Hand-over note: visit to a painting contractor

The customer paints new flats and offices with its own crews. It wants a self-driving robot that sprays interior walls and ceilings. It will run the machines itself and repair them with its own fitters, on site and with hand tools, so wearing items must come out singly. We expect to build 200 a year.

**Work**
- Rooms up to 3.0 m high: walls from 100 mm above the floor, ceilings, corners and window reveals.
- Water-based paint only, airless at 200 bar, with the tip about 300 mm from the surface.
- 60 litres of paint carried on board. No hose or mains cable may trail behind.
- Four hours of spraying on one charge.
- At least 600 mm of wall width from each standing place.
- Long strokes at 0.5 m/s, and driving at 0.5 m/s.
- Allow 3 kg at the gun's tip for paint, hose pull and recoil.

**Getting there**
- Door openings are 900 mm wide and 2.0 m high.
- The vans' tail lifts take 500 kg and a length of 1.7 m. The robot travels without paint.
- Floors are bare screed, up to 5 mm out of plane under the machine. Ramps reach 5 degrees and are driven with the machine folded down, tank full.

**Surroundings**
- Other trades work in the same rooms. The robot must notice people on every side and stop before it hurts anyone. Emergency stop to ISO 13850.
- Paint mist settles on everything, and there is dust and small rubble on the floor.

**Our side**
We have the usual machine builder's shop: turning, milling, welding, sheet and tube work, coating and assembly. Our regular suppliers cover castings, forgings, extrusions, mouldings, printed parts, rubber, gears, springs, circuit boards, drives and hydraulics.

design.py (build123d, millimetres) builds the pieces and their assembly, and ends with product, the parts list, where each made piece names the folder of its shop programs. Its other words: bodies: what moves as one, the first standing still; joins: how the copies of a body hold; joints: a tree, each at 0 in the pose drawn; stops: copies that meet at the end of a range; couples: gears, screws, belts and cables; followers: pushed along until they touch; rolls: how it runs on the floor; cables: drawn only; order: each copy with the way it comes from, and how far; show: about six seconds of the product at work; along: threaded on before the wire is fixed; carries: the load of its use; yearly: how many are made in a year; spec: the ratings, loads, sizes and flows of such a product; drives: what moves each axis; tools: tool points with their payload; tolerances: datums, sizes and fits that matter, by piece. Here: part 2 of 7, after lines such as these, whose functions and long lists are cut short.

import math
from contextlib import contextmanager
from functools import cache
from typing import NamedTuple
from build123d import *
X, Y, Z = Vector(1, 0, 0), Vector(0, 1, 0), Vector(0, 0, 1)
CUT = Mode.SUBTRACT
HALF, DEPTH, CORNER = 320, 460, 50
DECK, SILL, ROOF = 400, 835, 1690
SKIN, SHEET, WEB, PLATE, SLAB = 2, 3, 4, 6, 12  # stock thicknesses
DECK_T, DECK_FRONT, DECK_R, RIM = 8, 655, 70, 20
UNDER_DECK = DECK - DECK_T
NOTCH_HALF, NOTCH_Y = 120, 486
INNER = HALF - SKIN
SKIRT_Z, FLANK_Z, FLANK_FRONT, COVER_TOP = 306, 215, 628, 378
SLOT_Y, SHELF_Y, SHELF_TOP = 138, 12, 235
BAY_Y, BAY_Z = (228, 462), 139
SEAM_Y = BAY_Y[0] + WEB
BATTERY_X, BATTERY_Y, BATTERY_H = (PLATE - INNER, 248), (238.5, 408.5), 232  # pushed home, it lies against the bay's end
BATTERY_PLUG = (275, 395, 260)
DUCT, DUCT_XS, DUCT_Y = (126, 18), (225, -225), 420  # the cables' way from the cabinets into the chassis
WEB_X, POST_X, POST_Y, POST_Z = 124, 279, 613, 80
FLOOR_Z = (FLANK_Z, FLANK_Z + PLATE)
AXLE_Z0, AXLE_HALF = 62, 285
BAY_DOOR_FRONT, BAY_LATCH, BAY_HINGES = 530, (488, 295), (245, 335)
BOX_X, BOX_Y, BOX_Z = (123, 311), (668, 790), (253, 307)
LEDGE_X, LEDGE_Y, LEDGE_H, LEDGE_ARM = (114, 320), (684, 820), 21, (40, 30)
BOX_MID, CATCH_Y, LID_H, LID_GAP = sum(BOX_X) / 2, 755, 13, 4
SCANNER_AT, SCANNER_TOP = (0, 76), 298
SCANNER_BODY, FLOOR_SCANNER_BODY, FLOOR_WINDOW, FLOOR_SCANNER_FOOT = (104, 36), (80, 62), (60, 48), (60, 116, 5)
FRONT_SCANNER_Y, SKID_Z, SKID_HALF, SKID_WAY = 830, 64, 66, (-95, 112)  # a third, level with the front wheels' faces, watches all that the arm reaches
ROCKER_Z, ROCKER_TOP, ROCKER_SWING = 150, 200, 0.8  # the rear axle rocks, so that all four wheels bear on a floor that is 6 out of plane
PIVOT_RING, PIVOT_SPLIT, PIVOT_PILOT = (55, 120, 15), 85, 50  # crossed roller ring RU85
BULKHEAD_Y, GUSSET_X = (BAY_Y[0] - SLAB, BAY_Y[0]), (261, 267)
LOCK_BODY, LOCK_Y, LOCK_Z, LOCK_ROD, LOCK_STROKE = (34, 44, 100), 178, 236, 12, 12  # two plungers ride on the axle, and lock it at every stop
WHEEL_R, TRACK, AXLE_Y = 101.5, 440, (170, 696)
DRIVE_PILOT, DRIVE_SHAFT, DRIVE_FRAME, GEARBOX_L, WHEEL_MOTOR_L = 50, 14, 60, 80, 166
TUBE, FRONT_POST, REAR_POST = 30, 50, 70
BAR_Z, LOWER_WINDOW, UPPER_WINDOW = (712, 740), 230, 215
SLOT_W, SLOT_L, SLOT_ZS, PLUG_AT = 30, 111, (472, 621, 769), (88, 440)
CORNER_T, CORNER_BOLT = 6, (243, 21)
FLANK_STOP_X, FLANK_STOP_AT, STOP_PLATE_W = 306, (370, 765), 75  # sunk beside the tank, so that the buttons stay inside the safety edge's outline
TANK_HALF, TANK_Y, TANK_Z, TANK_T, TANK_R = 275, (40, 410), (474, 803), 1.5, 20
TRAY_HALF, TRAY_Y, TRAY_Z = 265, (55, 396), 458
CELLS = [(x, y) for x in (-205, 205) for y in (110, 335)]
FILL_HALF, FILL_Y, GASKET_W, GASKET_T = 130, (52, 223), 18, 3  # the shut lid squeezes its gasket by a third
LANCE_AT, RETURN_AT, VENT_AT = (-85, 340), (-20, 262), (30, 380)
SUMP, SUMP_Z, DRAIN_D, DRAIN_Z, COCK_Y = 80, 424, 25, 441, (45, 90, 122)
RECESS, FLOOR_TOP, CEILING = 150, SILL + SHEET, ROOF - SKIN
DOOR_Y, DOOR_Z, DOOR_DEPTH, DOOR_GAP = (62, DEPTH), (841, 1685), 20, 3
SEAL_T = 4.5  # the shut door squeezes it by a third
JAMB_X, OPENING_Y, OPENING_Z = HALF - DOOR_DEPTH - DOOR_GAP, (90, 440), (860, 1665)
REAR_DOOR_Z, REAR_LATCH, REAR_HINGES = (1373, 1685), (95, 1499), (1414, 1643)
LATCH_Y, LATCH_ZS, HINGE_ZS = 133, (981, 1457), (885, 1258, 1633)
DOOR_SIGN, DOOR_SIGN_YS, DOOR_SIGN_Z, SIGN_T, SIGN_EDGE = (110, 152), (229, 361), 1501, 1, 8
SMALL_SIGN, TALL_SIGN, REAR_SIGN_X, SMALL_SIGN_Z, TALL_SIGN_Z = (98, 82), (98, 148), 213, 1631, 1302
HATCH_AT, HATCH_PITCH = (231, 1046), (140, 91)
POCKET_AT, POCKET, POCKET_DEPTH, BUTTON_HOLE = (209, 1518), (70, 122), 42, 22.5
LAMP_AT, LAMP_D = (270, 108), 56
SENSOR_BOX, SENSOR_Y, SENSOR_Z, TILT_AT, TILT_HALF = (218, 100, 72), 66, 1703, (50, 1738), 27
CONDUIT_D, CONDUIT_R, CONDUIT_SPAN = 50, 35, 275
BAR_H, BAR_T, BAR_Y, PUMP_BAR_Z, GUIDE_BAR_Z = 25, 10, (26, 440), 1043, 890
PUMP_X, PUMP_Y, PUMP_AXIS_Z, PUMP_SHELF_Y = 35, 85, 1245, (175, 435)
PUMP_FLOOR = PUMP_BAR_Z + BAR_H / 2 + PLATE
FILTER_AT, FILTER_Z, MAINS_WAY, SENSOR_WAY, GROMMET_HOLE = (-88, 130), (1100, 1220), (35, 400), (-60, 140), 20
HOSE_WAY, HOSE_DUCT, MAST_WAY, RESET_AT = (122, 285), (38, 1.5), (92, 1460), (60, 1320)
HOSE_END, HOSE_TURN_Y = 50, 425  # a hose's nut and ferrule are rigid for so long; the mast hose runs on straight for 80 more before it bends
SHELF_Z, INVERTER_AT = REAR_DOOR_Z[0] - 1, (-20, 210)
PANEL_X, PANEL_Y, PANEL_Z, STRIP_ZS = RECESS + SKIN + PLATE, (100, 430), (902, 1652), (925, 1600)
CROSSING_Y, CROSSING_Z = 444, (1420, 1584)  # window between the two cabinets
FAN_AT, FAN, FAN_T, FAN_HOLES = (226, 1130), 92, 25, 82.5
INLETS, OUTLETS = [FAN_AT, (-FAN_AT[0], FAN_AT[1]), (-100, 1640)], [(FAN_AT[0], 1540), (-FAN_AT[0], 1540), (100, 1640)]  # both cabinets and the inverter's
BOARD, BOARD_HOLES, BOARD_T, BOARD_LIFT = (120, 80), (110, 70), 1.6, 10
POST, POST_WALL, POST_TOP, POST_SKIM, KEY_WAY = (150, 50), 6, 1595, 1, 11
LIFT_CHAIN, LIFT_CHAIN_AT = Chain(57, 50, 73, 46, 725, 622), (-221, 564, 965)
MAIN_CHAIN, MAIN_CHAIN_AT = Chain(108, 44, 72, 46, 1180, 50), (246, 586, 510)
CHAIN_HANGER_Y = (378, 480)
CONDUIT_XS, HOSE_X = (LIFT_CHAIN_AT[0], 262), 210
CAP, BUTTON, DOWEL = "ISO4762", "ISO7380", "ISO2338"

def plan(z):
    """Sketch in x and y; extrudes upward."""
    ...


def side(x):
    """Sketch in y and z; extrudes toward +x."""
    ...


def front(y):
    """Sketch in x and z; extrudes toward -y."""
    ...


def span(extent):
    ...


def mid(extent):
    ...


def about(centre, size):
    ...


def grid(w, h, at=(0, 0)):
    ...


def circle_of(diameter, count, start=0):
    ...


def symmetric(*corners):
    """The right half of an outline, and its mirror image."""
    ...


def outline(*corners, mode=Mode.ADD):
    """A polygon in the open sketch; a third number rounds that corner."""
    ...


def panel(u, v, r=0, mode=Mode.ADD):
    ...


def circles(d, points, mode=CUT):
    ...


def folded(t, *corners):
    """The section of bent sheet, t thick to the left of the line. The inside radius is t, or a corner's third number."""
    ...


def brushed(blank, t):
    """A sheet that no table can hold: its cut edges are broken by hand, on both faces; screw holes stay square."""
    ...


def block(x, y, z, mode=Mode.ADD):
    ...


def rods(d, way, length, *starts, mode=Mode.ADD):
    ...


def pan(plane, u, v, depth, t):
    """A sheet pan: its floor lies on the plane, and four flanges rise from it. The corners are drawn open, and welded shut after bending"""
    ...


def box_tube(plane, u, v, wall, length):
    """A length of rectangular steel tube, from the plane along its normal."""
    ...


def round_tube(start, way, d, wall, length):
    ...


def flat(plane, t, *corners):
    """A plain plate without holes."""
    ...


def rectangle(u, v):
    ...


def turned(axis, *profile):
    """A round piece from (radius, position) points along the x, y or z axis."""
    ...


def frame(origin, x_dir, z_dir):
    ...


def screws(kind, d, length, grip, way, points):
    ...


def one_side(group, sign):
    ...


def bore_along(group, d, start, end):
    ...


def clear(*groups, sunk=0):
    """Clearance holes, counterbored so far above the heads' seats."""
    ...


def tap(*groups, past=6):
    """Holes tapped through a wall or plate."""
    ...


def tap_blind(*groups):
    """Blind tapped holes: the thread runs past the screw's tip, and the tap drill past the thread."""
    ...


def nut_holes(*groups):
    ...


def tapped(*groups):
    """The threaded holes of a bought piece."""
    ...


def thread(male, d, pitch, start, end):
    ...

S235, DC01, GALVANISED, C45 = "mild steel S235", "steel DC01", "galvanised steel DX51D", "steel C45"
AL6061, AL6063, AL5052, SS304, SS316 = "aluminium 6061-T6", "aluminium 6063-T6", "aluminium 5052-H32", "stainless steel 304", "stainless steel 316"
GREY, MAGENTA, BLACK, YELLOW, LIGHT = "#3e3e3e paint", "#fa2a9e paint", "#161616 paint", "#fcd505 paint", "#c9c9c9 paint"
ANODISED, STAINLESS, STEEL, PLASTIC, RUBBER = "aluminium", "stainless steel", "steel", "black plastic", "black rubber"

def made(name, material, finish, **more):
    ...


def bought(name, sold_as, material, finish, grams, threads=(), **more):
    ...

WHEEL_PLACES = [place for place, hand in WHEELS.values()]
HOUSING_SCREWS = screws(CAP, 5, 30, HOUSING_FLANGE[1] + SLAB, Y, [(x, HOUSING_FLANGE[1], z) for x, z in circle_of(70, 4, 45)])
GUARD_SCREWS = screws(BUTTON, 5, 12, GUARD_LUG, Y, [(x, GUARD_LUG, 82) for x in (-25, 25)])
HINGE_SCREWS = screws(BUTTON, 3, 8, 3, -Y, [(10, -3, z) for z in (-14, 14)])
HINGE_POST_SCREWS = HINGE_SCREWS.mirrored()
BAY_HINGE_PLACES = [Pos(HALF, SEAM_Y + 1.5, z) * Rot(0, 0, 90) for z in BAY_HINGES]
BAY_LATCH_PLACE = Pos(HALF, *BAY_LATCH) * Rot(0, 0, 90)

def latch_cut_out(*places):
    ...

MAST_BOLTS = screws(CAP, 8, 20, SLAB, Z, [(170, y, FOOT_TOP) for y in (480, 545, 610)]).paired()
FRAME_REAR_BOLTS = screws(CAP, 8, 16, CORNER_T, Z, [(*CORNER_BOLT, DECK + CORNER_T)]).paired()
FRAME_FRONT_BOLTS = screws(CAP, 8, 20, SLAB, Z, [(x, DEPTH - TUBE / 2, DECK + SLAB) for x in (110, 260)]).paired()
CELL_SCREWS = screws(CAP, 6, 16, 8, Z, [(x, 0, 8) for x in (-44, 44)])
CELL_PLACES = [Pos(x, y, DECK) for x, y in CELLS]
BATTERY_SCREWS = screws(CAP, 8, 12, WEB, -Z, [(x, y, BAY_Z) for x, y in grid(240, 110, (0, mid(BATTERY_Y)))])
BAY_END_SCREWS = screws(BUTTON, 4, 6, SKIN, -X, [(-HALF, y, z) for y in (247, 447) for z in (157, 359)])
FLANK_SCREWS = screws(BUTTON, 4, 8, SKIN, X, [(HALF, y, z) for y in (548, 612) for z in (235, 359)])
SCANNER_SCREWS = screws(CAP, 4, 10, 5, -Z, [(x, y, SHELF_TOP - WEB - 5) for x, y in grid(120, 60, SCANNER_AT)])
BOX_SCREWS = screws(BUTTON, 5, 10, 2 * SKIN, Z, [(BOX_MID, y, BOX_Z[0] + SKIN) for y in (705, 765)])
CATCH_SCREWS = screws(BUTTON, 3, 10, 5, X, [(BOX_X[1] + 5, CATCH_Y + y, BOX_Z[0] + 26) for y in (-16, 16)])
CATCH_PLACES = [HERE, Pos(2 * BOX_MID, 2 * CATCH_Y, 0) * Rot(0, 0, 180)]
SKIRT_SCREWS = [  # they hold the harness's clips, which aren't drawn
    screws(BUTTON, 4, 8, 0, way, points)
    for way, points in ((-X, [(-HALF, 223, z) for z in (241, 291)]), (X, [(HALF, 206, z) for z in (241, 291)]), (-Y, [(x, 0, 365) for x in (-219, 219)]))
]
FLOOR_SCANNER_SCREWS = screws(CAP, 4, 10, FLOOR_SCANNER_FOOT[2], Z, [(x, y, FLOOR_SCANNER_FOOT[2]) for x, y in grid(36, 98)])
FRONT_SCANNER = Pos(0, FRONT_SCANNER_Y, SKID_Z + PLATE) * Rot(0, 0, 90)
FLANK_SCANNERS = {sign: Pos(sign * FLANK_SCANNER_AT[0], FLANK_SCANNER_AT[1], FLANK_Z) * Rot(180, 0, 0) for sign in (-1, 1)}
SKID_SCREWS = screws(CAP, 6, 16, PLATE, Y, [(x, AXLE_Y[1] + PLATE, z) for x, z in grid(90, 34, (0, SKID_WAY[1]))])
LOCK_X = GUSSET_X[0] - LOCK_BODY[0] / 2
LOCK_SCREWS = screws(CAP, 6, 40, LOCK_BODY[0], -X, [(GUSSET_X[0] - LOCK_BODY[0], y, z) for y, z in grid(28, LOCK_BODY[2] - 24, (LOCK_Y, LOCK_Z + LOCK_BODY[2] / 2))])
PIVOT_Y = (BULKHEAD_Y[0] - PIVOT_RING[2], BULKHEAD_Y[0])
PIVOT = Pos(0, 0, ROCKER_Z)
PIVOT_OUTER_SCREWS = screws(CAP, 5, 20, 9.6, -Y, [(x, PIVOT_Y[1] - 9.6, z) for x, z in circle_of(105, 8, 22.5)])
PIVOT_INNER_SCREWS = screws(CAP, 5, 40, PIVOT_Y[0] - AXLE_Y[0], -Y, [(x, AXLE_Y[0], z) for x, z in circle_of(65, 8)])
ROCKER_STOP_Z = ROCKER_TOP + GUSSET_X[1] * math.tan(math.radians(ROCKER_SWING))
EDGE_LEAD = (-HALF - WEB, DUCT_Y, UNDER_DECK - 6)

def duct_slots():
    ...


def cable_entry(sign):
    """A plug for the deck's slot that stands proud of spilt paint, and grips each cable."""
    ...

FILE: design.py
@bought("Right cable entry", "split cable entry IP65 for a 126 x 18 slot, four cables", "rubber EPDM", RUBBER, 55)
def make_right_cable_entry():
    return cable_entry(1)


def wheel_seats(*places):
    """The drive's pilot bore, open downward for its shaft, with the screw holes round it."""
    for place in places:
        with Locations(place * Pos(0, -SLAB / 2, 0)):
            Cylinder(DRIVE_PILOT / 2, SLAB, rotation=(90, 0, 0), mode=CUT)
            Box(20, SLAB, WHEEL_R, align=(Align.CENTER, Align.CENTER, Align.MAX), mode=CUT)
    clear(HOUSING_SCREWS.at(*places))
    tap(GUARD_SCREWS.at(*places))


@made("Deck", S235, GREY)
def make_deck():
    with BuildPart() as p:
        with BuildSketch(plan(UNDER_DECK)):
            outline(*symmetric((HALF, 0, DECK_R), (HALF, DECK_FRONT), (NOTCH_HALF, DECK_FRONT, 4), (NOTCH_HALF, NOTCH_Y, 4)))
            duct_slots()
        extrude(amount=DECK_T)
        tap(MAST_BOLTS, FRAME_REAR_BOLTS, FRAME_FRONT_BOLTS, CELL_SCREWS.at(*CELL_PLACES))
    return p.part


def round_deck(out, t):
    """The plan of a strip that runs round the deck's sides and rear, so far out from its edge."""
    x, r = HALF + out, DECK_R + out
    folded(t, (x, DECK_FRONT), (x, -out, r), (-x, -out, r), (-x, DECK_FRONT))


@made("Deck rim", S235, BLACK)
def make_deck_rim():
    with BuildPart() as p:
        with BuildSketch(plan(DECK - RIM)):
            round_deck(0, WEB)
        extrude(amount=RIM)
        block((EDGE_LEAD[0], -HALF), about(EDGE_LEAD[1], 8), (DECK - RIM, EDGE_LEAD[2] + 4), CUT)  # for the safety edge's lead
    return p.part


@bought("Safety edge", "self-adhesive pressure-sensitive safety edge 20 x 16, 1,930 long, 24 V, with end resistor", "rubber EPDM", BLACK, 480)
def make_safety_edge():
    with BuildPart() as p:
        with BuildSketch(plan(DECK - RIM)):
            round_deck(WEB, RIM - WEB)
        extrude(amount=RIM)
        outer = lambda point: abs(point.X) > HALF + RIM - 1 or point.Y < 1 - RIM
        fillet([e for e in p.edges() if abs((e @ 0).Z - (e @ 1).Z) < 1 and outer(e @ 0) and outer(e @ 1)], 3)
    return p.part


def cable_windows():  # over the wheel motors' plugs
    for sign in (-1, 1):
        block(about(sign * (TRACK / 2 - 20), 84), (DUCT_Y - 10, BAY_Y[1]), (BAY_Z, BAY_Z + 30), CUT)


def battery_bay_blank():
    with BuildPart() as p:
        with BuildSketch(side(-INNER)):
            folded(WEB, (BAY_Y[0], UNDER_DECK), (BAY_Y[0], BAY_Z), (BAY_Y[1], BAY_Z))
        extrude(amount=2 * INNER)
        cable_windows()
        clear(BATTERY_SCREWS)
    return p.part


@made("Battery bay", S235, GREY)
def make_battery_bay():
    return brushed(battery_bay_blank(), WEB)


@made("Battery strip", S235, GREY)
def make_battery_strip():  # with the guide opposite, it leaves the battery 0.5 a side
    return flat(front(SEAM_Y + PLATE), PLATE, *rectangle((BATTERY_X[0], BATTERY_X[1]), (BAY_Z + 20, BAY_Z + 45)))


@made("Battery guide", S235, GREY)
def make_battery_guide():
    y = BATTERY_Y[1] + 0.5
    return flat(plan(BAY_Z + WEB), SLAB, (-150, y), (90, y, 40), (150, y + 22), (150, y + 34), (-150, y + 34))


@made("Bay front", S235, GREY)
def make_bay_front():
    with BuildPart() as p:
        add(flat(front(BAY_Y[1]), WEB, *rectangle(about(0, 2 * INNER), (BAY_Z + WEB, UNDER_DECK))))
        cable_windows()
    return p.part


@made("Bay end", S235, GREY)
def make_bay_end():  # welded from outside and dressed flush under the cover, so that the battery meets no bead
    y, z = (BAY_Y[0] + WEB, BAY_Y[1] - WEB), BAY_Z + WEB
    with BuildPart() as p:
        with BuildSketch(side(-INNER)):
            outline((y[0], z, 6), (y[1], z), (y[1], UNDER_DECK), (y[0], UNDER_DECK))
            panel(about(mid(y), 160), (z + 35, UNDER_DECK - 55), 15, CUT)
            panel(about(EDGE_LEAD[1], 12), about(UNDER_DECK, 24), 4, CUT)
        extrude(amount=PLATE)
        tap(BAY_END_SCREWS)
    return p.part


@made("Rear bulkhead", S235, GREY)
def make_rear_bulkhead():
    half, tongue = AXLE_HALF - 10, PIVOT_RING[1] / 2 + 5
    with BuildPart() as p:
        with BuildSketch(front(BULKHEAD_Y[1])):
            outline(*symmetric((tongue, ROCKER_Z - tongue, 50), (tongue, BAY_Z + 10, 8), (half, BAY_Z + 10, 6), (half, UNDER_DECK)))
            circles(PIVOT_SPLIT + 5, [(0, ROCKER_Z)])
            for x in (-165, 165):
                panel(about(x, 150), (ROCKER_TOP, UNDER_DECK - 35), 20, CUT)
            panel(about(0, 110), (ROCKER_Z + 100, UNDER_DECK - 35), 20, CUT)
        extrude(amount=SLAB)
        tap(PIVOT_OUTER_SCREWS.at(PIVOT))
    return p.part


PIVOT_BEARING = "crossed roller bearing RU85, 55 x 120 x 15, sealed"


@bought("Pivot outer ring", PIVOT_BEARING, "steel", STEEL, 620)
def make_pivot_outer_ring():
    with BuildPart() as p:
        add(turned(Axis.Y, *rectangle((PIVOT_SPLIT / 2, PIVOT_RING[1] / 2), PIVOT_Y)))
        clear(PIVOT_OUTER_SCREWS, sunk=PIVOT_RING[2])
    return p.part


@bought("Pivot inner ring", PIVOT_BEARING, "steel", STEEL, 380, PIVOT_INNER_SCREWS.threads())
def make_pivot_inner_ring():
    with BuildPart() as p:
        add(turned(Axis.Y, *rectangle((PIVOT_RING[0] / 2, PIVOT_SPLIT / 2), PIVOT_Y)))
        tapped(PIVOT_INNER_SCREWS)
    return p.part


@made("Pivot spigot", C45, "blackened steel")
def make_pivot_spigot():
    rear, fore, flange = AXLE_Y[0] + SLAB, PIVOT_Y[0], PIVOT_SPLIT / 2 - 3.5
    in_plate, in_ring = PIVOT_PILOT / 2 - 0.02, PIVOT_RING[0] / 2 - 0.02
    with BuildPart() as p:
        add(turned(Axis.Y, (0, rear - 8), (in_plate - 0.5, rear - 8), (in_plate, rear - 7.5), (in_plate, rear), (flange, rear), (flange, fore), (in_ring, fore), (in_ring, fore + 7.5), (in_ring - 0.5, fore + 8), (0, fore + 8)))
        clear(PIVOT_INNER_SCREWS)
    return p.part


@made("Rear axle plate", S235, GREY)
def make_rear_axle_plate():
    with BuildPart() as p:
        with BuildSketch(front(AXLE_Y[0] + SLAB)):
            outline(*symmetric((120, ROCKER_Z - 45, 20), (170, AXLE_Z0, 8), (AXLE_HALF - 10, AXLE_Z0, 8), (AXLE_HALF - 10, ROCKER_TOP, 4)))
            circles(PIVOT_PILOT, [(0, ROCKER_Z)])
        extrude(amount=SLAB)
        wheel_seats(*WHEEL_PLACES[:2])
        clear(PIVOT_INNER_SCREWS.at(PIVOT))
    return p.part


@made("Rear gusset", S235, GREY)
def make_rear_gusset():  # it carries an axle lock, and its lower edge is the rocking axle's stop
    wall, toe = SLOT_Y + SKIN, AXLE_Y[0] + 2
    with BuildPart() as p:
        with BuildSketch(side(GUSSET_X[0])):
            outline((toe, ROCKER_STOP_Z), (BULKHEAD_Y[0], ROCKER_STOP_Z), (BULKHEAD_Y[0], UNDER_DECK), (wall, UNDER_DECK), (wall, SHELF_TOP + 10), (toe, FLANK_Z + 5, 6))
        extrude(amount=PLATE)
        tap(LOCK_SCREWS)
    return p.part


# With the whole rear load on one wheel, a plunger bears 2.8 kN.
AXLE_LOCK = "axle lock cylinder 5 kN, stroke 12, oil-filled and spring-extended, with a hard-chromed rod and a 24 V 5 W seat valve that shuts in 20 ms without current"
PISTON_D, PISTON_Z = 16, about(LOCK_Z + 40, 10)


@bought("Axle lock", AXLE_LOCK, "steel", BLACK, 850)
def make_axle_lock():
    with BuildPart() as p:
        with BuildSketch(plan(LOCK_Z)), Locations((LOCK_X, LOCK_Y)):
            RectangleRounded(*LOCK_BODY[:2], 2)
        extrude(amount=LOCK_BODY[2])
        rods(LOCK_ROD, Z, PISTON_Z[0] - LOCK_Z, (LOCK_X, LOCK_Y, LOCK_Z), mode=CUT)
        rods(PISTON_D, Z, span(PISTON_Z) + LOCK_STROKE, (LOCK_X, LOCK_Y, PISTON_Z[0] - LOCK_STROKE / 2), mode=CUT)
        clear(LOCK_SCREWS)
    return p.part


@bought("Axle lock plunger", AXLE_LOCK, "steel", "chrome", 80)
def make_axle_lock_plunger():
    rod, piston = LOCK_ROD / 2, PISTON_D / 2
    with BuildPart() as p, Locations((LOCK_X, LOCK_Y, 0)):
        add(turned(Axis.Z, (0, ROCKER_TOP), (rod - 1, ROCKER_TOP), (rod, ROCKER_TOP + 1), (rod, PISTON_Z[0]), (piston, PISTON_Z[0]), (piston, PISTON_Z[1]), (0, PISTON_Z[1])))
    return p.part


@made("Front axle plate", S235, GREY)
def make_front_axle_plate():
    with BuildPart() as p:
        with BuildSketch(front(AXLE_Y[1])):
            outline(*symmetric((AXLE_HALF, AXLE_Z0, 8), (AXLE_HALF, FLANK_Z), (WEB_X - 4, FLANK_Z), (WEB_X - 4, 145, 15)))
            circles(GROMMET_HOLE, [SKID_WAY])  # for the front scanner's cables
        extrude(amount=SLAB)
        wheel_seats(*WHEEL_PLACES[2:])
        tap(SKID_SCREWS)
    return p.part


@made("Scanner skid", S235, BLACK)
def make_scanner_skid():  # it carries the front scanner, and meets rubble before this does
    nose, top = FRONT_SCANNER_Y + FLOOR_SCANNER_BODY[0] / 2 + 10, SKID_WAY[1] + 29
    with BuildPart() as p:
        with BuildSketch(side(-SKID_HALF)):
            folded(PLATE, (AXLE_Y[1], top), (AXLE_Y[1], SKID_Z), (nose, SKID_Z))
        extrude(amount=2 * SKID_HALF)
        fillet(p.edges().filter_by(Axis.Z).group_by(Axis.Y)[-1], 20)
        clear(SKID_SCREWS)
        tap(FLOOR_SCANNER_SCREWS.at(FRONT_SCANNER))
    return p.part


def front_web_blank():
    nose = AXLE_Y[1] - SLAB
    with BuildPart() as p:
        with BuildSketch(side(WEB_X)):
            outline((BAY_Y[1], BAY_Z + 10), (POST_Y, POST_Z), (nose, POST_Z), (nose, FLOOR_Z[1]), (DECK_FRONT, FLOOR_Z[1] + 30), (DECK_FRONT, UNDER_DECK), (BAY_Y[1], UNDER_DECK))
            circles(90, [(545, 305)])
        extrude(amount=PLATE)
    return p.part


@made("Front web", S235, GREY)
def make_front_web():
    return brushed(front_web_blank(), PLATE)


@made("Outrigger floor", S235, GREY)
def make_outrigger_floor():
    x = (WEB_X + PLATE, INNER - WEB)
    with BuildPart() as p:
        with BuildSketch(plan(FLOOR_Z[0])):
            outline((x[0], BAY_Y[1]), (x[1], BAY_Y[1]), (x[1], FLANK_FRONT), (AXLE_HALF, FLANK_FRONT, 6), (AXLE_HALF, AXLE_Y[1]), (x[0], AXLE_Y[1]))
        extrude(amount=PLATE)
        tap(FLOOR_SCANNER_SCREWS.at(FLANK_SCANNERS[1]))
    return p.part


@made("Front bulkhead", S235, GREY)
def make_front_bulkhead():
    return flat(front(FLANK_FRONT), WEB, *rectangle((WEB_X + PLATE, INNER - WEB), (FLOOR_Z[1], UNDER_DECK)))


@made("Flank plate", S235, GREY)
def make_flank_plate():
    with BuildPart() as p:
        with BuildSketch(side(INNER - WEB)):
            panel((BAY_Y[1], FLANK_FRONT), (FLANK_Z, UNDER_DECK))
            panel((BAY_LATCH[0] - 22, BAY_LATCH[0] + 29), (FLOOR_Z[1] + 4, COVER_TOP), 4, CUT)  # room for the latch
        extrude(amount=WEB)
        tap(FLANK_SCREWS)
    return p.part


@made("Axle post", S235, GREY)
def make_axle_post():
    return flat(side(POST_X), PLATE, (POST_Y, POST_Z, 4), (AXLE_Y[1] - SLAB, POST_Z), (AXLE_Y[1] - SLAB, FLANK_Z), (POST_Y, FLANK_Z))


@made("Post rib", S235, GREY)
def make_post_rib():
    return flat(front(POST_Y + PLATE), PLATE, *rectangle((WEB_X + PLATE, POST_X), (BAY_Z, FLANK_Z)))


@made("Slot wall", S235, GREY)
def make_slot_wall():
    with BuildPart() as p:
        with BuildSketch(front(SLOT_Y + SKIN)):
            panel(about(0, 2 * INNER), (FLANK_Z + 10, UNDER_DECK))
            panel(about(0, 230), (SHELF_TOP + 4, SCANNER_TOP - 2), 4, CUT)
        extrude(amount=SKIN)
    return p.part


def rear_skirt_blank():
    r = DECK_R - SKIN
    with BuildPart() as p:
        with BuildSketch(plan(FLANK_Z)):
            folded(SKIN, (-HALF, SEAM_Y), (-HALF, 0, r), (HALF, 0, r), (HALF, SEAM_Y))
        extrude(amount=UNDER_DECK - FLANK_Z)
        block(about(0, 2 * HALF), (0, SLOT_Y), (FLANK_Z, SKIRT_Z), CUT)
        nut_holes(HINGE_POST_SCREWS.at(*BAY_HINGE_PLACES), *SKIRT_SCREWS)
    return p.part


@made("Rear skirt", DC01, GREY)
def make_rear_skirt():
    return brushed(rear_skirt_blank(), SKIN)


@made("Guard shelf", S235, GREY)
def make_guard_shelf():
    with BuildPart() as p:
        with BuildSketch(plan(SHELF_TOP - WEB)):
            outline(*symmetric((INNER, SHELF_Y + SKIN, DECK_R - SKIN), (INNER, SLOT_Y)))
            circles(88, [SCANNER_AT])
        extrude(amount=WEB)
        tap(SCANNER_SCREWS)
    return p.part


@made("Shelf edge", DC01, GREY)
def make_shelf_edge():
    r = DECK_R - SKIN
    with BuildPart() as p:
        with BuildSketch(plan(FLANK_Z)):
            folded(SKIN, (-HALF, SLOT_Y), (-HALF, SHELF_Y, r), (HALF, SHELF_Y, r), (HALF, SLOT_Y))
        extrude(amount=SHELF_TOP - FLANK_Z)
    return p.part


@made("Scanner hood", S235, BLACK)
def make_scanner_hood():
    return flat(plan(SCANNER_TOP + 1), WEB, *symmetric((85, 6, 84), (85, SLOT_Y)))


SCANNER = "safety laser scanner 24 V 8 W, 270 degrees, with Ethernet for its ranges"
FLOOR_SCANNER = "compact safety laser scanner 24 V 6 W, 270 degrees, foot-mounted, with Ethernet for its ranges"


@bought("Scanner base", SCANNER, "aluminium", "#1b86c0 paint", 800)
def make_scanner_base():
    top = SHELF_TOP - WEB
    with BuildPart() as p:
        with BuildSketch(plan(top)), Locations(SCANNER_AT):
            RectangleRounded(SCANNER_BODY[0], SCANNER_BODY[0], 22)
        extrude(amount=-SCANNER_BODY[1])
        block(about(SCANNER_AT[0], 134), about(SCANNER_AT[1], 76), (top - SCANNER_SCREWS.grip, top))
        clear(SCANNER_SCREWS)
    return p.part


@bought("Floor scanner base", FLOOR_SCANNER, "aluminium", BLACK, 550)
def make_floor_scanner_base():
    (across, high), foot = FLOOR_SCANNER_BODY, FLOOR_SCANNER_FOOT[2]
    with BuildPart() as p:
        with BuildSketch():
            RectangleRounded(*FLOOR_SCANNER_FOOT[:2], 4)
        extrude(amount=foot)
        with BuildSketch(plan(foot)):
            RectangleRounded(across, across, 16)
        extrude(amount=high - foot)
        clear(FLOOR_SCANNER_SCREWS)
    return p.part


@bought("Floor scanner window", FLOOR_SCANNER, "PC", PLASTIC, 150)
def make_floor_scanner_window():
    r, low = FLOOR_WINDOW[0] / 2, FLOOR_SCANNER_BODY[1]
    top = low + FLOOR_WINDOW[1]
    return turned(Axis.Z, (0, low), (r - 6, low), (r, top - 6), (r, top), (0, top))


@bought("Scanner window", SCANNER, "PC", PLASTIC, 300)
def make_scanner_window():
    with BuildPart() as p, Locations(SCANNER_AT):
        add(turned(Axis.Z, (0, SHELF_TOP - WEB), (42, SHELF_TOP - WEB), (42, SHELF_TOP + 12), (30, SHELF_TOP + 14), (40, SCANNER_TOP - 8), (40, SCANNER_TOP), (0, SCANNER_TOP)))
    return p.part


@bought("Battery", "LiFePO4 battery pack 48 V 100 Ah with protection board, thermistors, 125 A fuse and charging socket", "steel", "#2b3440 paint", 42000, BATTERY_SCREWS.threads())
def make_battery():
    floor = BAY_Z + WEB
    with BuildPart() as p:
        with BuildSketch(side(BATTERY_X[0])):
            panel(BATTERY_Y, (floor, floor + BATTERY_H), 6)
        extrude(amount=span(BATTERY_X))
        with BuildSketch(plan(floor)):
            for y, inward in zip(BATTERY_Y, (1, -1)):  # lead-in
                outline((BATTERY_X[0], y), (BATTERY_X[0] + 20, y), (BATTERY_X[0], y + 7 * inward))
        extrude(amount=BATTERY_H, mode=CUT)
        block((BATTERY_X[1], BATTERY_PLUG[0] + 12), about(BATTERY_PLUG[1], 24), (BATTERY_PLUG[2] - 50, BATTERY_PLUG[2]))
        block((BATTERY_X[1], BATTERY_X[1] + 25), about(BATTERY_Y[0] + 40, 37), about(BATTERY_PLUG[2] - 25, 16))  # charging socket
        block((BATTERY_X[1], BATTERY_X[1] + 30), about(mid(BATTERY_Y) - 10, 110), about(300, 14))
        block((BATTERY_X[1], BATTERY_X[1] + 20), about(mid(BATTERY_Y) - 10, 90), about(300, 14), CUT)
        tapped(BATTERY_SCREWS)
    return p.part


@made("Left cover", DC01, GREY)
def make_left_cover():
    with BuildPart() as p:
        with BuildSketch(side(-HALF)):
            outline((SEAM_Y + 1, BAY_Z), (BAY_Y[1], BAY_Z), (BAY_Y[1], FLANK_Z, 2), (FLANK_FRONT, FLANK_Z), (FLANK_FRONT, COVER_TOP), (SEAM_Y + 1, COVER_TOP))
        extrude(amount=SKIN)
        clear(BAY_END_SCREWS, FLANK_SCREWS.mirrored())
    return p.part


@made("Right cover", DC01, GREY)
def make_right_cover():
    with BuildPart() as p:
        add(flat(side(INNER), SKIN, *rectangle((BAY_DOOR_FRONT + 2, FLANK_FRONT), (FLANK_Z, COVER_TOP))))
        clear(FLANK_SCREWS)
    return p.part


@made("Battery door", DC01, GREY)
def make_battery_door():
    rear = SEAM_Y + DOOR_GAP
    with BuildPart() as p:
        add(flat(side(INNER), SKIN, (rear, BAY_Z, 2), (BAY_Y[1], BAY_Z, 2), (BAY_Y[1], FLANK_Z, 2), (BAY_DOOR_FRONT, FLANK_Z, 2), (BAY_DOOR_FRONT, COVER_TOP, 2), (rear, COVER_TOP, 2)))
        latch_cut_out(BAY_LATCH_PLACE)
        nut_holes(HINGE_SCREWS.at(*BAY_HINGE_PLACES))
    return p.part


@made("Ledge arm", S235, GREY)
def make_ledge_arm():
    with BuildPart() as p:
        block(about(BOX_MID, LEDGE_ARM[0]), (FLANK_FRONT, LEDGE_Y[1] - 20), (FLOOR_Z[1], FLOOR_Z[1] + LEDGE_ARM[1]))
        tap_blind(BOX_SCREWS)
    return p.part


@made("Front ledge", DC01, GREY)
def make_front_ledge():
    with BuildPart() as p:
        add(pan(Plane((0, 0, BOX_Z[0]), X, -Z), LEDGE_X, (-LEDGE_Y[1], -LEDGE_Y[0]), LEDGE_H, SKIN))
        block(about(BOX_MID, LEDGE_ARM[0] + 6), (LEDGE_Y[0], LEDGE_Y[0] + 2 * SKIN), (BOX_Z[0] - LEDGE_H, BOX_Z[0]), CUT)
        clear(BOX_SCREWS)
    return p.part


@made("Tool box", DC01, GREY)
def make_tool_box():
    with BuildPart() as p:
        add(pan(plan(BOX_Z[0]), BOX_X, BOX_Y, span(BOX_Z), SKIN))
        clear(BOX_SCREWS)
        nut_holes(CATCH_SCREWS.at(*CATCH_PLACES))
    return p.part


@made("Tool box lid", DC01, GREY)
def make_tool_box_lid():
    return pan(Plane((0, 0, BOX_Z[1] + SKIN), X, -Z), (BOX_X[0] - LID_GAP, BOX_X[1] + LID_GAP), (-BOX_Y[1] - LID_GAP, LID_GAP - BOX_Y[0]), LID_H, SKIN)


@bought("Toggle catch", "toggle catch 50 mm", "steel", BLACK, 35)
def make_toggle_catch():  # drawn shut and as one part; opened, it lets the lid lift off
    wall, top = BOX_X[1], BOX_Z[1] + SKIN
    with BuildPart() as p:
        block((wall, wall + CATCH_SCREWS.grip), about(CATCH_Y, 48), (BOX_Z[0] + 19, top - LID_H - 1))
        with BuildSketch(front(CATCH_Y + 11)):
            outline((wall + 4.2, BOX_Z[0] + 24), (wall + 11, BOX_Z[0] + 24, 3), (wall + 9, top + 1.5, 2), (wall - 5, top + 1.5), (wall - 5, top), (wall + 4.2, top))
        extrude(amount=22)
        clear(CATCH_SCREWS)
    return p.part


# ================================================================ tank frame and tank
FRAME_X = (HALF - TUBE, HALF)
RAIL_Y = (CORNER + REAR_POST, DEPTH - FRONT_POST)
STOP_PLATE_X = (FLANK_STOP_X - SHEET, FLANK_STOP_X)
FLANK_STOP_PLACES = {s: frame((s * FLANK_STOP_X, *FLANK_STOP_AT), Y * s, X * s) for s in (-1, 1)}
CABINET_FRONT_BOLTS = screws(CAP, 6, 12, SHEET, Z, [(x, DEPTH - TUBE / 2, FLOOR_TOP) for x in (185, 265)]).paired()
CABINET_REAR_BOLTS = screws(CAP, 6, 10, SHEET, Z, [(*CORNER_BOLT, FLOOR_TOP)]).paired()
TANK_TOP = TANK_Z[1] + SKIN
LID_Z, FILL = TANK_TOP + GASKET_T - 1, (about(0, 2 * (FILL_HALF - GASKET_W)), about(mid(FILL_Y), span(FILL_Y) - 2 * GASKET_W))
FILL_SCREWS = screws(BUTTON, 4, 10, LID_Z + SKIN - TANK_TOP, Z, [(x, mid(FILL_Y), LID_Z + SKIN) for x in about(0, 2 * FILL_HALF - GASKET_W)])
LANCE_SCREWS = screws(BUTTON, 4, 10, 3, Z, [(LANCE_AT[0] + x, LANCE_AT[1], TANK_TOP + 3) for x in (-30, 30)])

RETURN_SCREWS = screws(BUTTON, 4, 8, 3, Z, [(RETURN_AT[0] + x, RETURN_AT[1], TANK_TOP + 3) for x in (-16, 16)])
SUMP_PLAN = [about(centre, SUMP) for centre in LANCE_AT]
COCK_PLACE = Pos(LANCE_AT[0], COCK_Y[1], DRAIN_Z)


@made("Front post", S235, MAGENTA)
def make_front_post():
    return box_tube(plan(DECK), FRAME_X, (RAIL_Y[1], DEPTH), SKIN, SILL - DECK)


@made("Rear post", S235, MAGENTA)
def make_rear_post():
    with BuildPart() as p:
        add(box_tube(plan(DECK), FRAME_X, (CORNER, RAIL_Y[0]), SKIN, SILL - DECK))
        rods(20, X, TUBE, (FRAME_X[0], *PLUG_AT), mode=CUT)
    return p.part


@bought("Hole plug", "snap-in hole plug 20 mm", "PA6", PLASTIC, 2)
def make_hole_plug():
    with BuildPart() as p:
        add(turned(Axis.Z, (0, 0), (9, 0), (9, -7), (9.5, -7), (10.35, -SKIN), (9.95, -SKIN), (9.95, 0), (13, 0), (12, 2), (7, 2), (7, 1), (0, 1)))
        with BuildSketch(), PolarLocations(10, 6):
            Rectangle(4, 4)
        extrude(amount=-7, mode=CUT)
    return p.part


@made("Side rail", S235, MAGENTA)
def make_side_rail():
    return box_tube(front(RAIL_Y[1]), FRAME_X, (DECK, DECK + TUBE), SHEET, span(RAIL_Y))


@made("Lower front rail", S235, MAGENTA)
def make_lower_front_rail():
    with BuildPart() as p:
        block(about(0, 2 * FRAME_X[0]), (DEPTH - TUBE, DEPTH), (DECK, DECK + SLAB))
        clear(FRAME_FRONT_BOLTS)
    return p.part


@made("Upper front rail", S235, MAGENTA)
def make_upper_front_rail():
    with BuildPart() as p:
        block(about(0, 2 * FRAME_X[0]), (DEPTH - TUBE, DEPTH), (SILL - SLAB, SILL))
        tap(CABINET_FRONT_BOLTS)
    return p.part


def frame_sheet_blank():
    return flat(front(DEPTH), SKIN, *rectangle(about(0, 2 * FRAME_X[0]), (DECK + SLAB, SILL - SLAB)))


@made("Frame sheet", DC01, MAGENTA)
def make_frame_sheet():
    return brushed(frame_sheet_blank(), SKIN)


def rear_guard_blank():
    flat_half, run, sill = HALF - CORNER, CORNER - 2.2, DECK + 33
    with BuildPart() as p:
        with BuildSketch(plan(DECK)):
            folded(SHEET, (-flat_half - run, run), (-flat_half, 0), (flat_half, 0), (flat_half + run, run))
        extrude(amount=SILL - DECK)
        with BuildSketch(front(SHEET)):
            outline(*symmetric((LOWER_WINDOW - 30, sill), (LOWER_WINDOW, sill + 30), (LOWER_WINDOW, BAR_Z[0] - 30), (LOWER_WINDOW - 30, BAR_Z[0])))
            outline(*symmetric((UPPER_WINDOW - 18, BAR_Z[1]), (UPPER_WINDOW, BAR_Z[1] + 18), (UPPER_WINDOW, SILL)))
        extrude(amount=SHEET, mode=CUT)
        for sign in (-1, 1):
            with BuildSketch(Plane((sign * (flat_half + CORNER / 2), CORNER / 2, 0), Z, (-sign, 1, 0))), Locations(*((z, 0) for z in SLOT_ZS)):
                SlotOverall(SLOT_L, SLOT_W)
            extrude(amount=SHEET, mode=CUT)
    return p.part


@made("Rear guard", S235, MAGENTA)
def make_rear_guard():
    return brushed(rear_guard_blank(), SHEET)


@made("Stop plate", S235, MAGENTA)
def make_stop_plate():  # it stands in the corner between front post and upper side rail, and carries a flank's stop button
    (rear, fore), (low, high) = (RAIL_Y[1] - STOP_PLATE_W, RAIL_Y[1]), (SILL - TUBE - STOP_PLATE_W, SILL - TUBE)
    with BuildPart() as p:
        add(flat(side(STOP_PLATE_X[0]), SHEET, (rear, low, 10), (fore, low), (fore, high), (rear, high)))
        rods(BUTTON_HOLE, X, SHEET, (STOP_PLATE_X[0], *FLANK_STOP_AT), mode=CUT)
    return p.part


def corner_plate(z):
    return flat(plan(z), CORNER_T, (220, SHEET), (266, SHEET), (288, 25), (288, TANK_Y[0] - 3), (220, TANK_Y[0] - 3, 6))


@made("Frame foot", S235, MAGENTA)
def make_frame_foot():
    with BuildPart() as p:
        add(corner_plate(DECK))
        clear(FRAME_REAR_BOLTS)
    return p.part


@made("Frame lug", S235, MAGENTA)
def make_frame_lug():
    with BuildPart() as p:
        add(corner_plate(SILL - CORNER_T))
        tap(CABINET_REAR_BOLTS)
    return p.part


@bought("Weighing cell", "weighing cell 50 kg with locating peg", "aluminium", "#8c8c8c paint", 450)
def make_weighing_cell():
    top = TRAY_Z - DECK
    with BuildPart() as p:
        add(turned(Axis.Z, (0, 0), (52, 0), (52, 8), (37, 8), (37, top - 14), (14, top - 10), (14, top), (6, top), (6, top + 8), (4, top + 10), (0, top + 10)))
        clear(CELL_SCREWS)
    return p.part


@made("Tank tray", SS304, LIGHT)
def make_tank_tray():
    with BuildPart() as p:
        add(pan(plan(TRAY_Z), about(0, 2 * TRAY_HALF), TRAY_Y, TANK_Z[0] - TRAY_Z, SKIN))
        rods(14, Z, SKIN, *((x, y, TRAY_Z) for x, y in CELLS), mode=CUT)
        block(about(0, 300), (TRAY_Y[0] + 15, SUMP_PLAN[1][1] + 3), (TRAY_Z, TRAY_Z + SKIN), CUT)
    return p.part


# The tank is coated outside only, and its wetted faces are left bare
@made("Tank wall", SS304, "#b4b4b4 paint")
def make_tank_wall():
    with BuildPart() as p:
        with BuildSketch(plan(TANK_Z[0] + SKIN)):
            folded(TANK_T, (-TANK_HALF, TANK_Y[1]), (-TANK_HALF, TANK_Y[0], TANK_R), (TANK_HALF, TANK_Y[0], TANK_R), (TANK_HALF, TANK_Y[1]))
        extrude(amount=span(TANK_Z) - SKIN)
    return p.part


@made("Tank front", SS304, "#b4b4b4 paint")
def make_tank_front():
    return flat(front(TANK_Y[1]), TANK_T, *rectangle(about(0, 2 * (TANK_HALF - TANK_T)), (TANK_Z[0] + SKIN, TANK_Z[1])))


TANK_PLAN = symmetric((TANK_HALF, TANK_Y[0], TANK_R + TANK_T), (TANK_HALF, TANK_Y[1]))


@made("Tank floor", SS304, "#b4b4b4 paint")
def make_tank_floor():
    with BuildPart() as p:
        with BuildSketch(plan(TANK_Z[0])):
            outline(*TANK_PLAN)
            panel(*(about(centre, SUMP - 2 * SKIN) for centre in LANCE_AT), 1, CUT)  # over the sump
        extrude(amount=SKIN)
    return p.part


@made("Sump", SS304, BLACK)
def make_sump():  # the lance draws from it, and the cock drains it
    with BuildPart() as p:
        add(box_tube(plan(SUMP_Z), *SUMP_PLAN, SKIN, TANK_Z[0] - SUMP_Z))
        rods(DRAIN_D - 5, Y, SKIN, (LANCE_AT[0], SUMP_PLAN[1][0], DRAIN_Z), mode=CUT)
    return p.part


@made("Sump floor", SS304, BLACK)
def make_sump_floor():
    return flat(plan(SUMP_Z - SKIN), SKIN, *((*corner, 3) for corner in rectangle(*SUMP_PLAN)))


@made("Drain pipe", SS304, BLACK)
def make_drain_pipe():
    return round_tube((LANCE_AT[0], COCK_Y[2], DRAIN_Z), Y, DRAIN_D, SKIN, SUMP_PLAN[1][0] - COCK_Y[2])


COCK, COCK_BORE, COCK_PLUG = "stainless drain cock DN20 with weld end and hose tail", 17, 26


@bought("Drain cock", COCK, "stainless steel 316", BLACK, 170)
def make_drain_cock():
    tail, end = COCK_Y[0] - COCK_Y[1], COCK_Y[2] - COCK_Y[1]
    with BuildPart() as p:
        add(turned(Axis.Y, (0, tail), (9.5, tail), (11, tail + 6), (10, tail + 6), (10, -22), (DRAIN_D / 2, -22), (DRAIN_D / 2, end), (0, end)))
        rods(COCK_PLUG + 8, Z, 31, (0, 0, -16))
        rods(COCK_BORE, Y, end - tail, (0, tail, 0), mode=CUT)
        rods(COCK_PLUG, Z, 24, (0, 0, -12), mode=CUT)
        rods(10, -Z, 16, (0, 0, 0), mode=CUT)
    return p.part


@bought("Drain cock lever", COCK, "stainless steel 316", BLACK, 90)
def make_drain_cock_lever():  # drawn shut
    with BuildPart() as p:
        rods(COCK_PLUG, Z, 24, (0, 0, -12))
        rods(COCK_BORE, X, COCK_PLUG, (-COCK_PLUG / 2, 0, 0), mode=CUT)
        rods(10, -Z, 8, (0, 0, -12))
        with BuildSketch(plan(-19)):
            panel((-8, 70), about(0, 14), 5)
        extrude(amount=-SHEET)
    return p.part


@made("Tank top", SS304, "#b4b4b4 paint")
def make_tank_top():
    with BuildPart() as p:
        with BuildSketch(plan(TANK_Z[1])):
            outline(*TANK_PLAN)
            panel(*FILL, 3, CUT)
            circles(42, [LANCE_AT])
            circles(13, [RETURN_AT])  # return tube
            circles(7, [VENT_AT])  # vent
        extrude(amount=SKIN)
        nut_holes(FILL_SCREWS, LANCE_SCREWS, RETURN_SCREWS)
    return p.part


@made("Vent pipe", SS304, "#b4b4b4 paint")
def make_vent_pipe():  # it ends above the slosh
    return round_tube((*VENT_AT, TANK_TOP), Z, 10, TANK_T, 60)


@bought("Lid gasket", "self-adhesive EPDM foam tape 18 x 3, joined as a frame", "foam", RUBBER, 8)
def make_lid_gasket():
    with BuildPart() as p:
        with BuildSketch(plan(TANK_TOP)):
            panel(about(0, 2 * FILL_HALF), FILL_Y, 10)
            panel(*FILL, 3, CUT)
        extrude(amount=GASKET_T)
        clear(FILL_SCREWS)
    return p.part


@made("Tank lid", SS304, LIGHT)
def make_tank_lid():
    with BuildPart() as p:
        with BuildSketch(plan(LID_Z)):
            panel(about(0, 2 * FILL_HALF), FILL_Y, 10)
        extrude(amount=SKIN)
        clear(FILL_SCREWS)
    return p.part


@made("Lid lip", SS304, LIGHT)
def make_lid_lip():  # it finds the opening, stiffens the lid and keeps the slosh off the gasket
    return pan(Plane((0, mid(FILL_Y), LID_Z), X, -Z), about(0, span(FILL[0]) - 2), about(0, span(FILL[1]) - 2), 16, SKIN)


@bought("Lid handle", "weld-on folding handle 100 mm", "stainless steel 304", STAINLESS, 70)
def make_lid_handle():  # drawn folded and as one part
    with BuildPart() as p:
        with BuildSketch(plan(LID_Z + SKIN + 1)), Locations((0, mid(FILL_Y) - 20)):
            RectangleRounded(100, 46, 12)
            RectangleRounded(88, 34, 6, mode=CUT)
        extrude(amount=6)
        block(about(0, 60), about(mid(FILL_Y), 16), (LID_Z + SKIN, LID_Z + SKIN + 9))
    return p.part


@bought("Lid thumb screw", "captive knurled thumb screw M4x10", "stainless steel 304", STAINLESS, 7, thread(True, FILL_SCREWS.d, 0.7, (0, 0, 0), (0, 0, -FILL_SCREWS.length)))
def make_lid_thumb_screw():
    r, tip = FILL_SCREWS.d / 2, -FILL_SCREWS.length
    return turned(Axis.Z, (0, tip), (r, tip), (r, 0), (4, 0), (4, 6), (8, 6), (8, 9.5), (0, 9.5))


@bought("Suction lance", "suction lance 3/4 inch with strainer", "stainless steel 304", STAINLESS, 420)
def make_suction_lance():  # with its thumb screws undone, it lifts out through the pump shelf's window
    foot = SUMP_Z + 6
    with BuildPart() as p:
        rods(24, Z, TANK_TOP + 25 - foot, (*LANCE_AT, foot))
        rods(40, Z, 35, (*LANCE_AT, foot))
        rods(76, Z, LANCE_SCREWS.grip, (*LANCE_AT, TANK_TOP))
        rods(19, Z, TANK_TOP + 25 - foot, (*LANCE_AT, foot), mode=CUT)
        clear(LANCE_SCREWS)
    return p.part


@bought("Return tube", "flanged return tube 10 mm with hose barb", "stainless steel 304", STAINLESS, 70)
def make_return_tube():
    with BuildPart() as p:
        rods(10, -Z, 145, (*RETURN_AT, TANK_TOP + 25))
        rods(44, Z, RETURN_SCREWS.grip, (*RETURN_AT, TANK_TOP))
        rods(7, -Z, 145, (*RETURN_AT, TANK_TOP + 25), mode=CUT)
        clear(RETURN_SCREWS)
    return p.part


# ================================================================ cabinet
def sign_screws(size):
    return screws(BUTTON, 3, 6, SIGN_T, -Y, [(x, -SIGN_T, z) for x, z in grid(size[0] - 2 * SIGN_EDGE, size[1] - 2 * SIGN_EDGE)])


def on_flank(sign, y, z):
    return Pos(sign * HALF, y, z) * Rot(0, 0, 90 * sign)


def on_panel(sign, y, z):
    """A device's frame on an equipment panel: z outward, y up."""
    return frame((sign * (PANEL_X + SKIN), y, z), Y * sign, X * sign)


DOOR_SIGN_PLACES = {s: [on_flank(s, y, DOOR_SIGN_Z) for y in DOOR_SIGN_YS] for s in (-1, 1)}
SMALL_SIGN_PLACES = {s: Pos(s * REAR_SIGN_X, 0, SMALL_SIGN_Z) for s in (-1, 1)}
TALL_SIGN_PLACES = {s: Pos(s * REAR_SIGN_X, 0, TALL_SIGN_Z) for s in (-1, 1)}
LATCH_PLACES = {s: [on_flank(s, LATCH_Y, z) for z in LATCH_ZS] for s in (-1, 1)}
HINGE_PLACES = {s: [frame((s * (JAMB_X + DOOR_GAP / 2), DEPTH, z), X * s, Z * -s) for z in HINGE_ZS] for s in (-1, 1)}
REAR_DOOR_HALF = RECESS - DOOR_GAP
REAR_HINGE_PLACES = [Pos(-RECESS + DOOR_GAP / 2, 0, z) for z in REAR_HINGES]
REAR_LATCH_PLACE = Pos(REAR_LATCH[0], 0, REAR_LATCH[1])
HATCH_SCREWS = screws(BUTTON, 4, 8, SKIN, -X, [(-HALF, y, z) for y, z in grid(*HATCH_PITCH, HATCH_AT)])
PUMP_BAR_SCREWS = screws(BUTTON, 6, 12, SKIN, X, [(RECESS + SKIN, y, PUMP_BAR_Z) for y in (130, 260, 400)]).paired()
GUIDE_BAR_SCREWS = screws(BUTTON, 5, 20, BAR_T + SKIN, -X, [(RECESS - BAR_T, y, GUIDE_BAR_Z) for y in (115, 380)]).paired()
PUMP_SHELF_SCREWS = screws(CAP, 5, 16, PLATE, Z, [(RECESS - BAR_T / 2, y, PUMP_FLOOR) for y in (195, 320, 420)]).paired()
PUMP_SCREWS = screws(CAP, 8, 16, PLATE, -Z, [(x, y, PUMP_FLOOR - PLATE) for x, y in grid(90, 180, (PUMP_X, mid(PUMP_SHELF_Y)))])
PANEL_SCREWS = screws(BUTTON, 4, 6, SKIN, X, [(PANEL_X + SKIN, y, z) for y in (125, 265, 405) for z in STRIP_ZS])
FAN_SCREWS = screws(BUTTON, 4, 10, SKIN, Y, [(x, DEPTH, z) for x, z in grid(FAN_HOLES, FAN_HOLES, FAN_AT)])
INVERTER_FAN_SCREWS = screws(CAP, 4, 30, FAN_T, -Y, [(x, DEPTH - SKIN - FAN_T, z) for x, z in grid(FAN_HOLES, FAN_HOLES, FAN_AT)])
*FAN_PLACES, INVERTER_FAN_PLACE = [Pos(x - FAN_AT[0], 0, z - FAN_AT[1]) for x, z in INLETS]
CHAIN_END_SCREWS = screws(BUTTON, 4, 10, WEB, Y, [(x, DEPTH + WEB, z) for x, z in grid(LIFT_CHAIN.width + 14, 40, (LIFT_CHAIN_AT[0], ROOF - 34))])
CHAIN_PIN_Y = MAIN_CHAIN_AT[1] - MAIN_CHAIN.radius
CHAIN_HANGER_SCREWS = screws(BUTTON, 4, 10, SHEET, Z, [(x, y, ROOF + SHEET) for x, y in grid(80, 50, (MAIN_CHAIN_AT[0], CHAIN_HANGER_Y[0] + 37))])
CHAIN_CHEEK_SCREWS = screws(BUTTON, 4, 8, SHEET, X, [(MAIN_CHAIN.width / 2 + SHEET, y, ROOF + 18) for y in about(CHAIN_PIN_Y, 28)]).paired().at(Pos(MAIN_CHAIN_AT[0], 0, 0))
TILT_BASE_SCREWS = screws(BUTTON, 4, 12, 2 * SHEET, Z, [(x, TILT_AT[0], ROOF + 2 * SHEET) for x in (-12, 12)])
TILT_SCREWS = screws(CAP, 6, 16, SHEET, X, [(TILT_HALF + SHEET, *TILT_AT)]).paired()
CONDUIT_PLACES = [Pos(x, at[1] - chain.radius - CONDUIT_SPAN, ROOF) for x, chain, at in zip(CONDUIT_XS, (LIFT_CHAIN, MAIN_CHAIN), (LIFT_CHAIN_AT, MAIN_CHAIN_AT))]
CONDUIT_SCREWS = screws(BUTTON, 4, 8, 3, Z, [(x, -30, 3) for x in (-18, 18)])
LAMP_PLACES = [Pos(s * LAMP_AT[0], LAMP_AT[1], ROOF) for s in (-1, 1)]
LAMP_SCREWS = screws(BUTTON, 4, 10, SKIN, -Z, [(x, y, -SKIN) for x, y in circle_of(36, 3, 90)])
POCKET_PLACES = [frame((s * POCKET_AT[0], POCKET_DEPTH, POCKET_AT[1]), X, -Y) for s in (-1, 1)]
RESET_PLACE, WALL_GROMMET_PLACE = frame((-RECESS, *RESET_AT), Y, X), frame((MAST_WAY[0], DEPTH, MAST_WAY[1]), X, -Y)
UNION_SCREWS = screws(BUTTON, 4, 10, WEB, Z, [(HOSE_WAY[0], y, ROOF + WEB) for y in about(HOSE_WAY[1], 62)])
UNION_WAY = (Vector(HOSE_X, HOSE_TURN_Y) - Vector(HOSE_WAY)).normalized()
STEM = (22, 1.5)  # the 22 mm panel standard, IEC 60947-5-1


class Device(NamedTuple):
    """A boxed electrical unit with two fixing ears and a row of sockets on its front."""

    width: float
    height: float
    depth: float
    sockets: int

    def screws(self):
        return screws(BUTTON, 4, 8, 2, Z, [(0, y, 2) for y in about(0, self.height + 14)])

    def socket(self, k):
        return Vector(0, self.height * ((k + 0.5) / self.sockets - 0.5), self.depth + 4)


DRIVE, LIFT_DRIVE, COMPUTER, CONVERTER = Device(38, 150, 80, 5), Device(58, 170, 80, 5), Device(120, 170, 70, 4), Device(70, 160, 55, 2)
FUSE, CONTACTOR, BUS, INVERTER = Device(40, 90, 45, 2), Device(62, 84, 70, 3), Device(56, 126, 40, 7), Device(200, 320, 130, 3)
RELAY, SWITCH, COUPLER = Device(45, 100, 80, 6), Device(45, 100, 70, 6), Device(90, 100, 62, 7)
SMALL_FUSE, FUSE_BLOCK, PRECHARGE = Device(22, 60, 35, 2), Device(36, 70, 35, 3), Device(40, 70, 45, 3)
DEVICES = {
    "Main fuse": (FUSE, [on_panel(1, 370, 1000)]),
    "Contactor": (CONTACTOR, [on_panel(1, 295, 1000)]),
    "Converter fuse": (SMALL_FUSE, [on_panel(1, 246, 1000)]),
    "Precharge unit": (PRECHARGE, [on_panel(1, 140, 1000)]),
    "Bus terminal": (BUS, [on_panel(1, 200, 1018), on_panel(-1, 365, 1018)]),
    "Converter": (CONVERTER, [on_panel(1, 200, 1230)]),
    "Logic fuse block": (FUSE_BLOCK, [on_panel(1, 265, 1230)]),
    "Wheel servo drive": (DRIVE, [on_panel(s, y, 1230) for y in (315, 370) for s in (-1, 1)]),
    "Head servo drive": (DRIVE, [on_panel(1, y, 1440) for y in (330, 275, 220, 165)]),
    "Lift servo drive": (LIFT_DRIVE, [on_panel(-1, 360, 1460)]),
    "Computer": (COMPUTER, [on_panel(-1, 200, 1240)]),
}
DIN_RAIL_PLACE, DIN_RAIL_L = on_panel(-1, 212, 1460), 220
DIN_SCREWS = screws(BUTTON, 4, 6, 1, Z, [(x, 0, 1) for x in about(0, DIN_RAIL_L - 20)])
CLIPPED = {name: (size, [DIN_RAIL_PLACE * Pos(x, 0, 0)]) for name, size, x in (("Safety relay", RELAY, 71), ("Network switch", SWITCH, 22), ("Input coupler", COUPLER, -49))}
INVERTER_PLACE = Pos(*INVERTER_AT, SHELF_Z)
BOARD_PLACE = on_panel(-1, *HATCH_AT)
BOARD_POSTS = [BOARD_PLACE * Pos(x, y, 0) for x, y in grid(*BOARD_HOLES)]
BOARD_SCREWS = screws(BUTTON, 3, 6, BOARD_T, Z, [(x, y, BOARD_LIFT + BOARD_T) for x, y in grid(*BOARD_HOLES)])

SHELL_NUTS = {s: [sign_screws(SMALL_SIGN).at(SMALL_SIGN_PLACES[s]), sign_screws(TALL_SIGN).at(TALL_SIGN_PLACES[s]), one_side(HINGE_POST_SCREWS.at(*REAR_HINGE_PLACES), s)] for s in (-1, 1)}
DOOR_NUTS = {s: [HINGE_SCREWS.at(*HINGE_PLACES[s]), sign_screws(DOOR_SIGN).at(*DOOR_SIGN_PLACES[s])] for s in (-1, 1)}
WALL_NUTS = [CHAIN_END_SCREWS, INVERTER_FAN_SCREWS.at(INVERTER_FAN_PLACE), HINGE_POST_SCREWS.at(*HINGE_PLACES[-1], *HINGE_PLACES[1])]
ROOF_NUTS = [TILT_BASE_SCREWS, UNION_SCREWS, CHAIN_HANGER_SCREWS, CONDUIT_SCREWS.at(*CONDUIT_PLACES)]
PANEL_NUTS = [*(size.screws().at(*places) for size, places in DEVICES.values()), DIN_SCREWS.at(DIN_RAIL_PLACE), BOARD_SCREWS._replace(grip=0, seats=tuple(BOARD_POSTS))]
EARTH_PLACES = [Pos(100, 330, SHELF_Z), Pos(-128, 70, SHELF_Z), frame((-125, SKIN, 1480), X, Y)]


def cabinet_shell(sign):
    """Recess wall, rear face, cut corner and the stub of the flank, in one folded sheet."""
    line = [(sign * x, y) for x, y in ((RECESS, DEPTH - SKIN), (RECESS, 0), (HALF - CORNER, 0), (HALF, CORNER), (HALF, DOOR_Y[0] - 1))]
    with BuildPart() as p:
        with BuildSketch(plan(FLOOR_TOP)):
            folded(SKIN, *line[::sign])
        extrude(amount=CEILING - FLOOR_TOP)
        block(about(sign * POCKET_AT[0], POCKET[0]), (0, SKIN), about(POCKET_AT[1], POCKET[1]), CUT)
        block(about(sign * RECESS, 3 * SKIN), (CROSSING_Y - 14, DEPTH), CROSSING_Z, CUT)
        rods(BUTTON_HOLE, -X, SKIN, RESET_PLACE.position, mode=CUT)  # in the left shell only
        clear(PUMP_BAR_SCREWS, GUIDE_BAR_SCREWS)
        nut_holes(*SHELL_NUTS[sign])
    return p.part


@made("Left shell", DC01, MAGENTA)
def make_left_shell():
    return cabinet_shell(-1)


@made("Right shell", DC01, MAGENTA)
def make_right_shell():
    return cabinet_shell(1)


@made("Cabinet floor", S235, MAGENTA)
def make_cabinet_floor():
    with BuildPart() as p:
        with BuildSketch(plan(SILL)):
            outline((RECESS, 0, 4), (HALF - CORNER, 0, 4), (HALF, CORNER, 4), (HALF, DEPTH), (RECESS, DEPTH))
            duct_slots()
        extrude(amount=SHEET)
        clear(CABINET_FRONT_BOLTS, CABINET_REAR_BOLTS)
    return p.part


@made("Front wall", DC01, MAGENTA)
def make_front_wall():
    with BuildPart() as p:
        with BuildSketch(front(DEPTH)):
            panel(about(0, 2 * JAMB_X), (FLOOR_TOP, CEILING))
            with Locations(*INLETS, *OUTLETS), GridLocations(0, 10, 1, 7):
                SlotOverall(64, 5, mode=CUT)
            circles(GROMMET_HOLE, [MAST_WAY])
        extrude(amount=SKIN)
        clear(FAN_SCREWS.at(*FAN_PLACES))
        nut_holes(*WALL_NUTS)
        for group in POST_FIXINGS:
            bore_along(group, KEY_WAY, -POST[1] - 5, -POST[1] + POST_WALL)  # for the key
    return p.part


@made("Door jamb", DC01, MAGENTA)
def make_door_jamb():
    with BuildPart() as p:
        with BuildSketch(side(JAMB_X - SKIN)):
            panel((JAMB_X - HALF + CORNER + 3, DEPTH - SKIN), (FLOOR_TOP, CEILING))
            panel(OPENING_Y, OPENING_Z, 8, CUT)
        extrude(amount=SKIN)
    return p.part


@bought("Door seal", "self-adhesive EPDM foam door seal 8 x 4.5, joined as a frame", "foam", RUBBER, 30)
def make_door_seal():
    with BuildPart() as p:
        with BuildSketch(side(JAMB_X)):
            panel((DOOR_Y[0] - 3, DEPTH), (DOOR_Z[0] - 2, DOOR_Z[1] + 2))
            panel((DOOR_Y[0] + 5, DEPTH - 8), (DOOR_Z[0] + 6, DOOR_Z[1] - 6), mode=CUT)
        extrude(amount=SEAL_T)
    return p.part


@made("Roof", DC01, MAGENTA)
def make_roof():
    with BuildPart() as p:
        with BuildSketch(plan(CEILING)):
            outline(*symmetric((HALF - CORNER, 0, 4), (HALF, CORNER, 4), (HALF, DEPTH, 2)))
            circles(13, [(s * LAMP_AT[0], LAMP_AT[1]) for s in (-1, 1)])
            circles(CONDUIT_D - 6, [(place.position.X, place.position.Y) for place in CONDUIT_PLACES])
            circles(GROMMET_HOLE, [SENSOR_WAY])
            circles(HOSE_DUCT[0] + 0.2, [HOSE_WAY])
        extrude(amount=SKIN)
        clear(LAMP_SCREWS.at(*LAMP_PLACES))
        nut_holes(*ROOF_NUTS)
    return p.part


@made("Recess shelf", S235, MAGENTA)
def make_recess_shelf():
    with BuildPart() as p:
        with BuildSketch(plan(SHELF_Z - SHEET)):
            panel(about(0, 2 * RECESS), (BAR_Y[0], DEPTH - SKIN))
            circles(GROMMET_HOLE, [MAINS_WAY])
            circles(HOSE_DUCT[0] + 0.2, [HOSE_WAY])
        extrude(amount=SHEET)
        nut_holes(INVERTER.screws().at(INVERTER_PLACE))
    return p.part


@made("Hose duct", S235, MAGENTA)
def make_hose_duct():  # welded all round, it keeps a leak out of the inverter's room; the hose's 22 mm nuts pass through it
    foot = SHELF_Z - SHEET - 5
    return round_tube((*HOSE_WAY, foot), Z, *HOSE_DUCT, ROOF + 5 - foot)
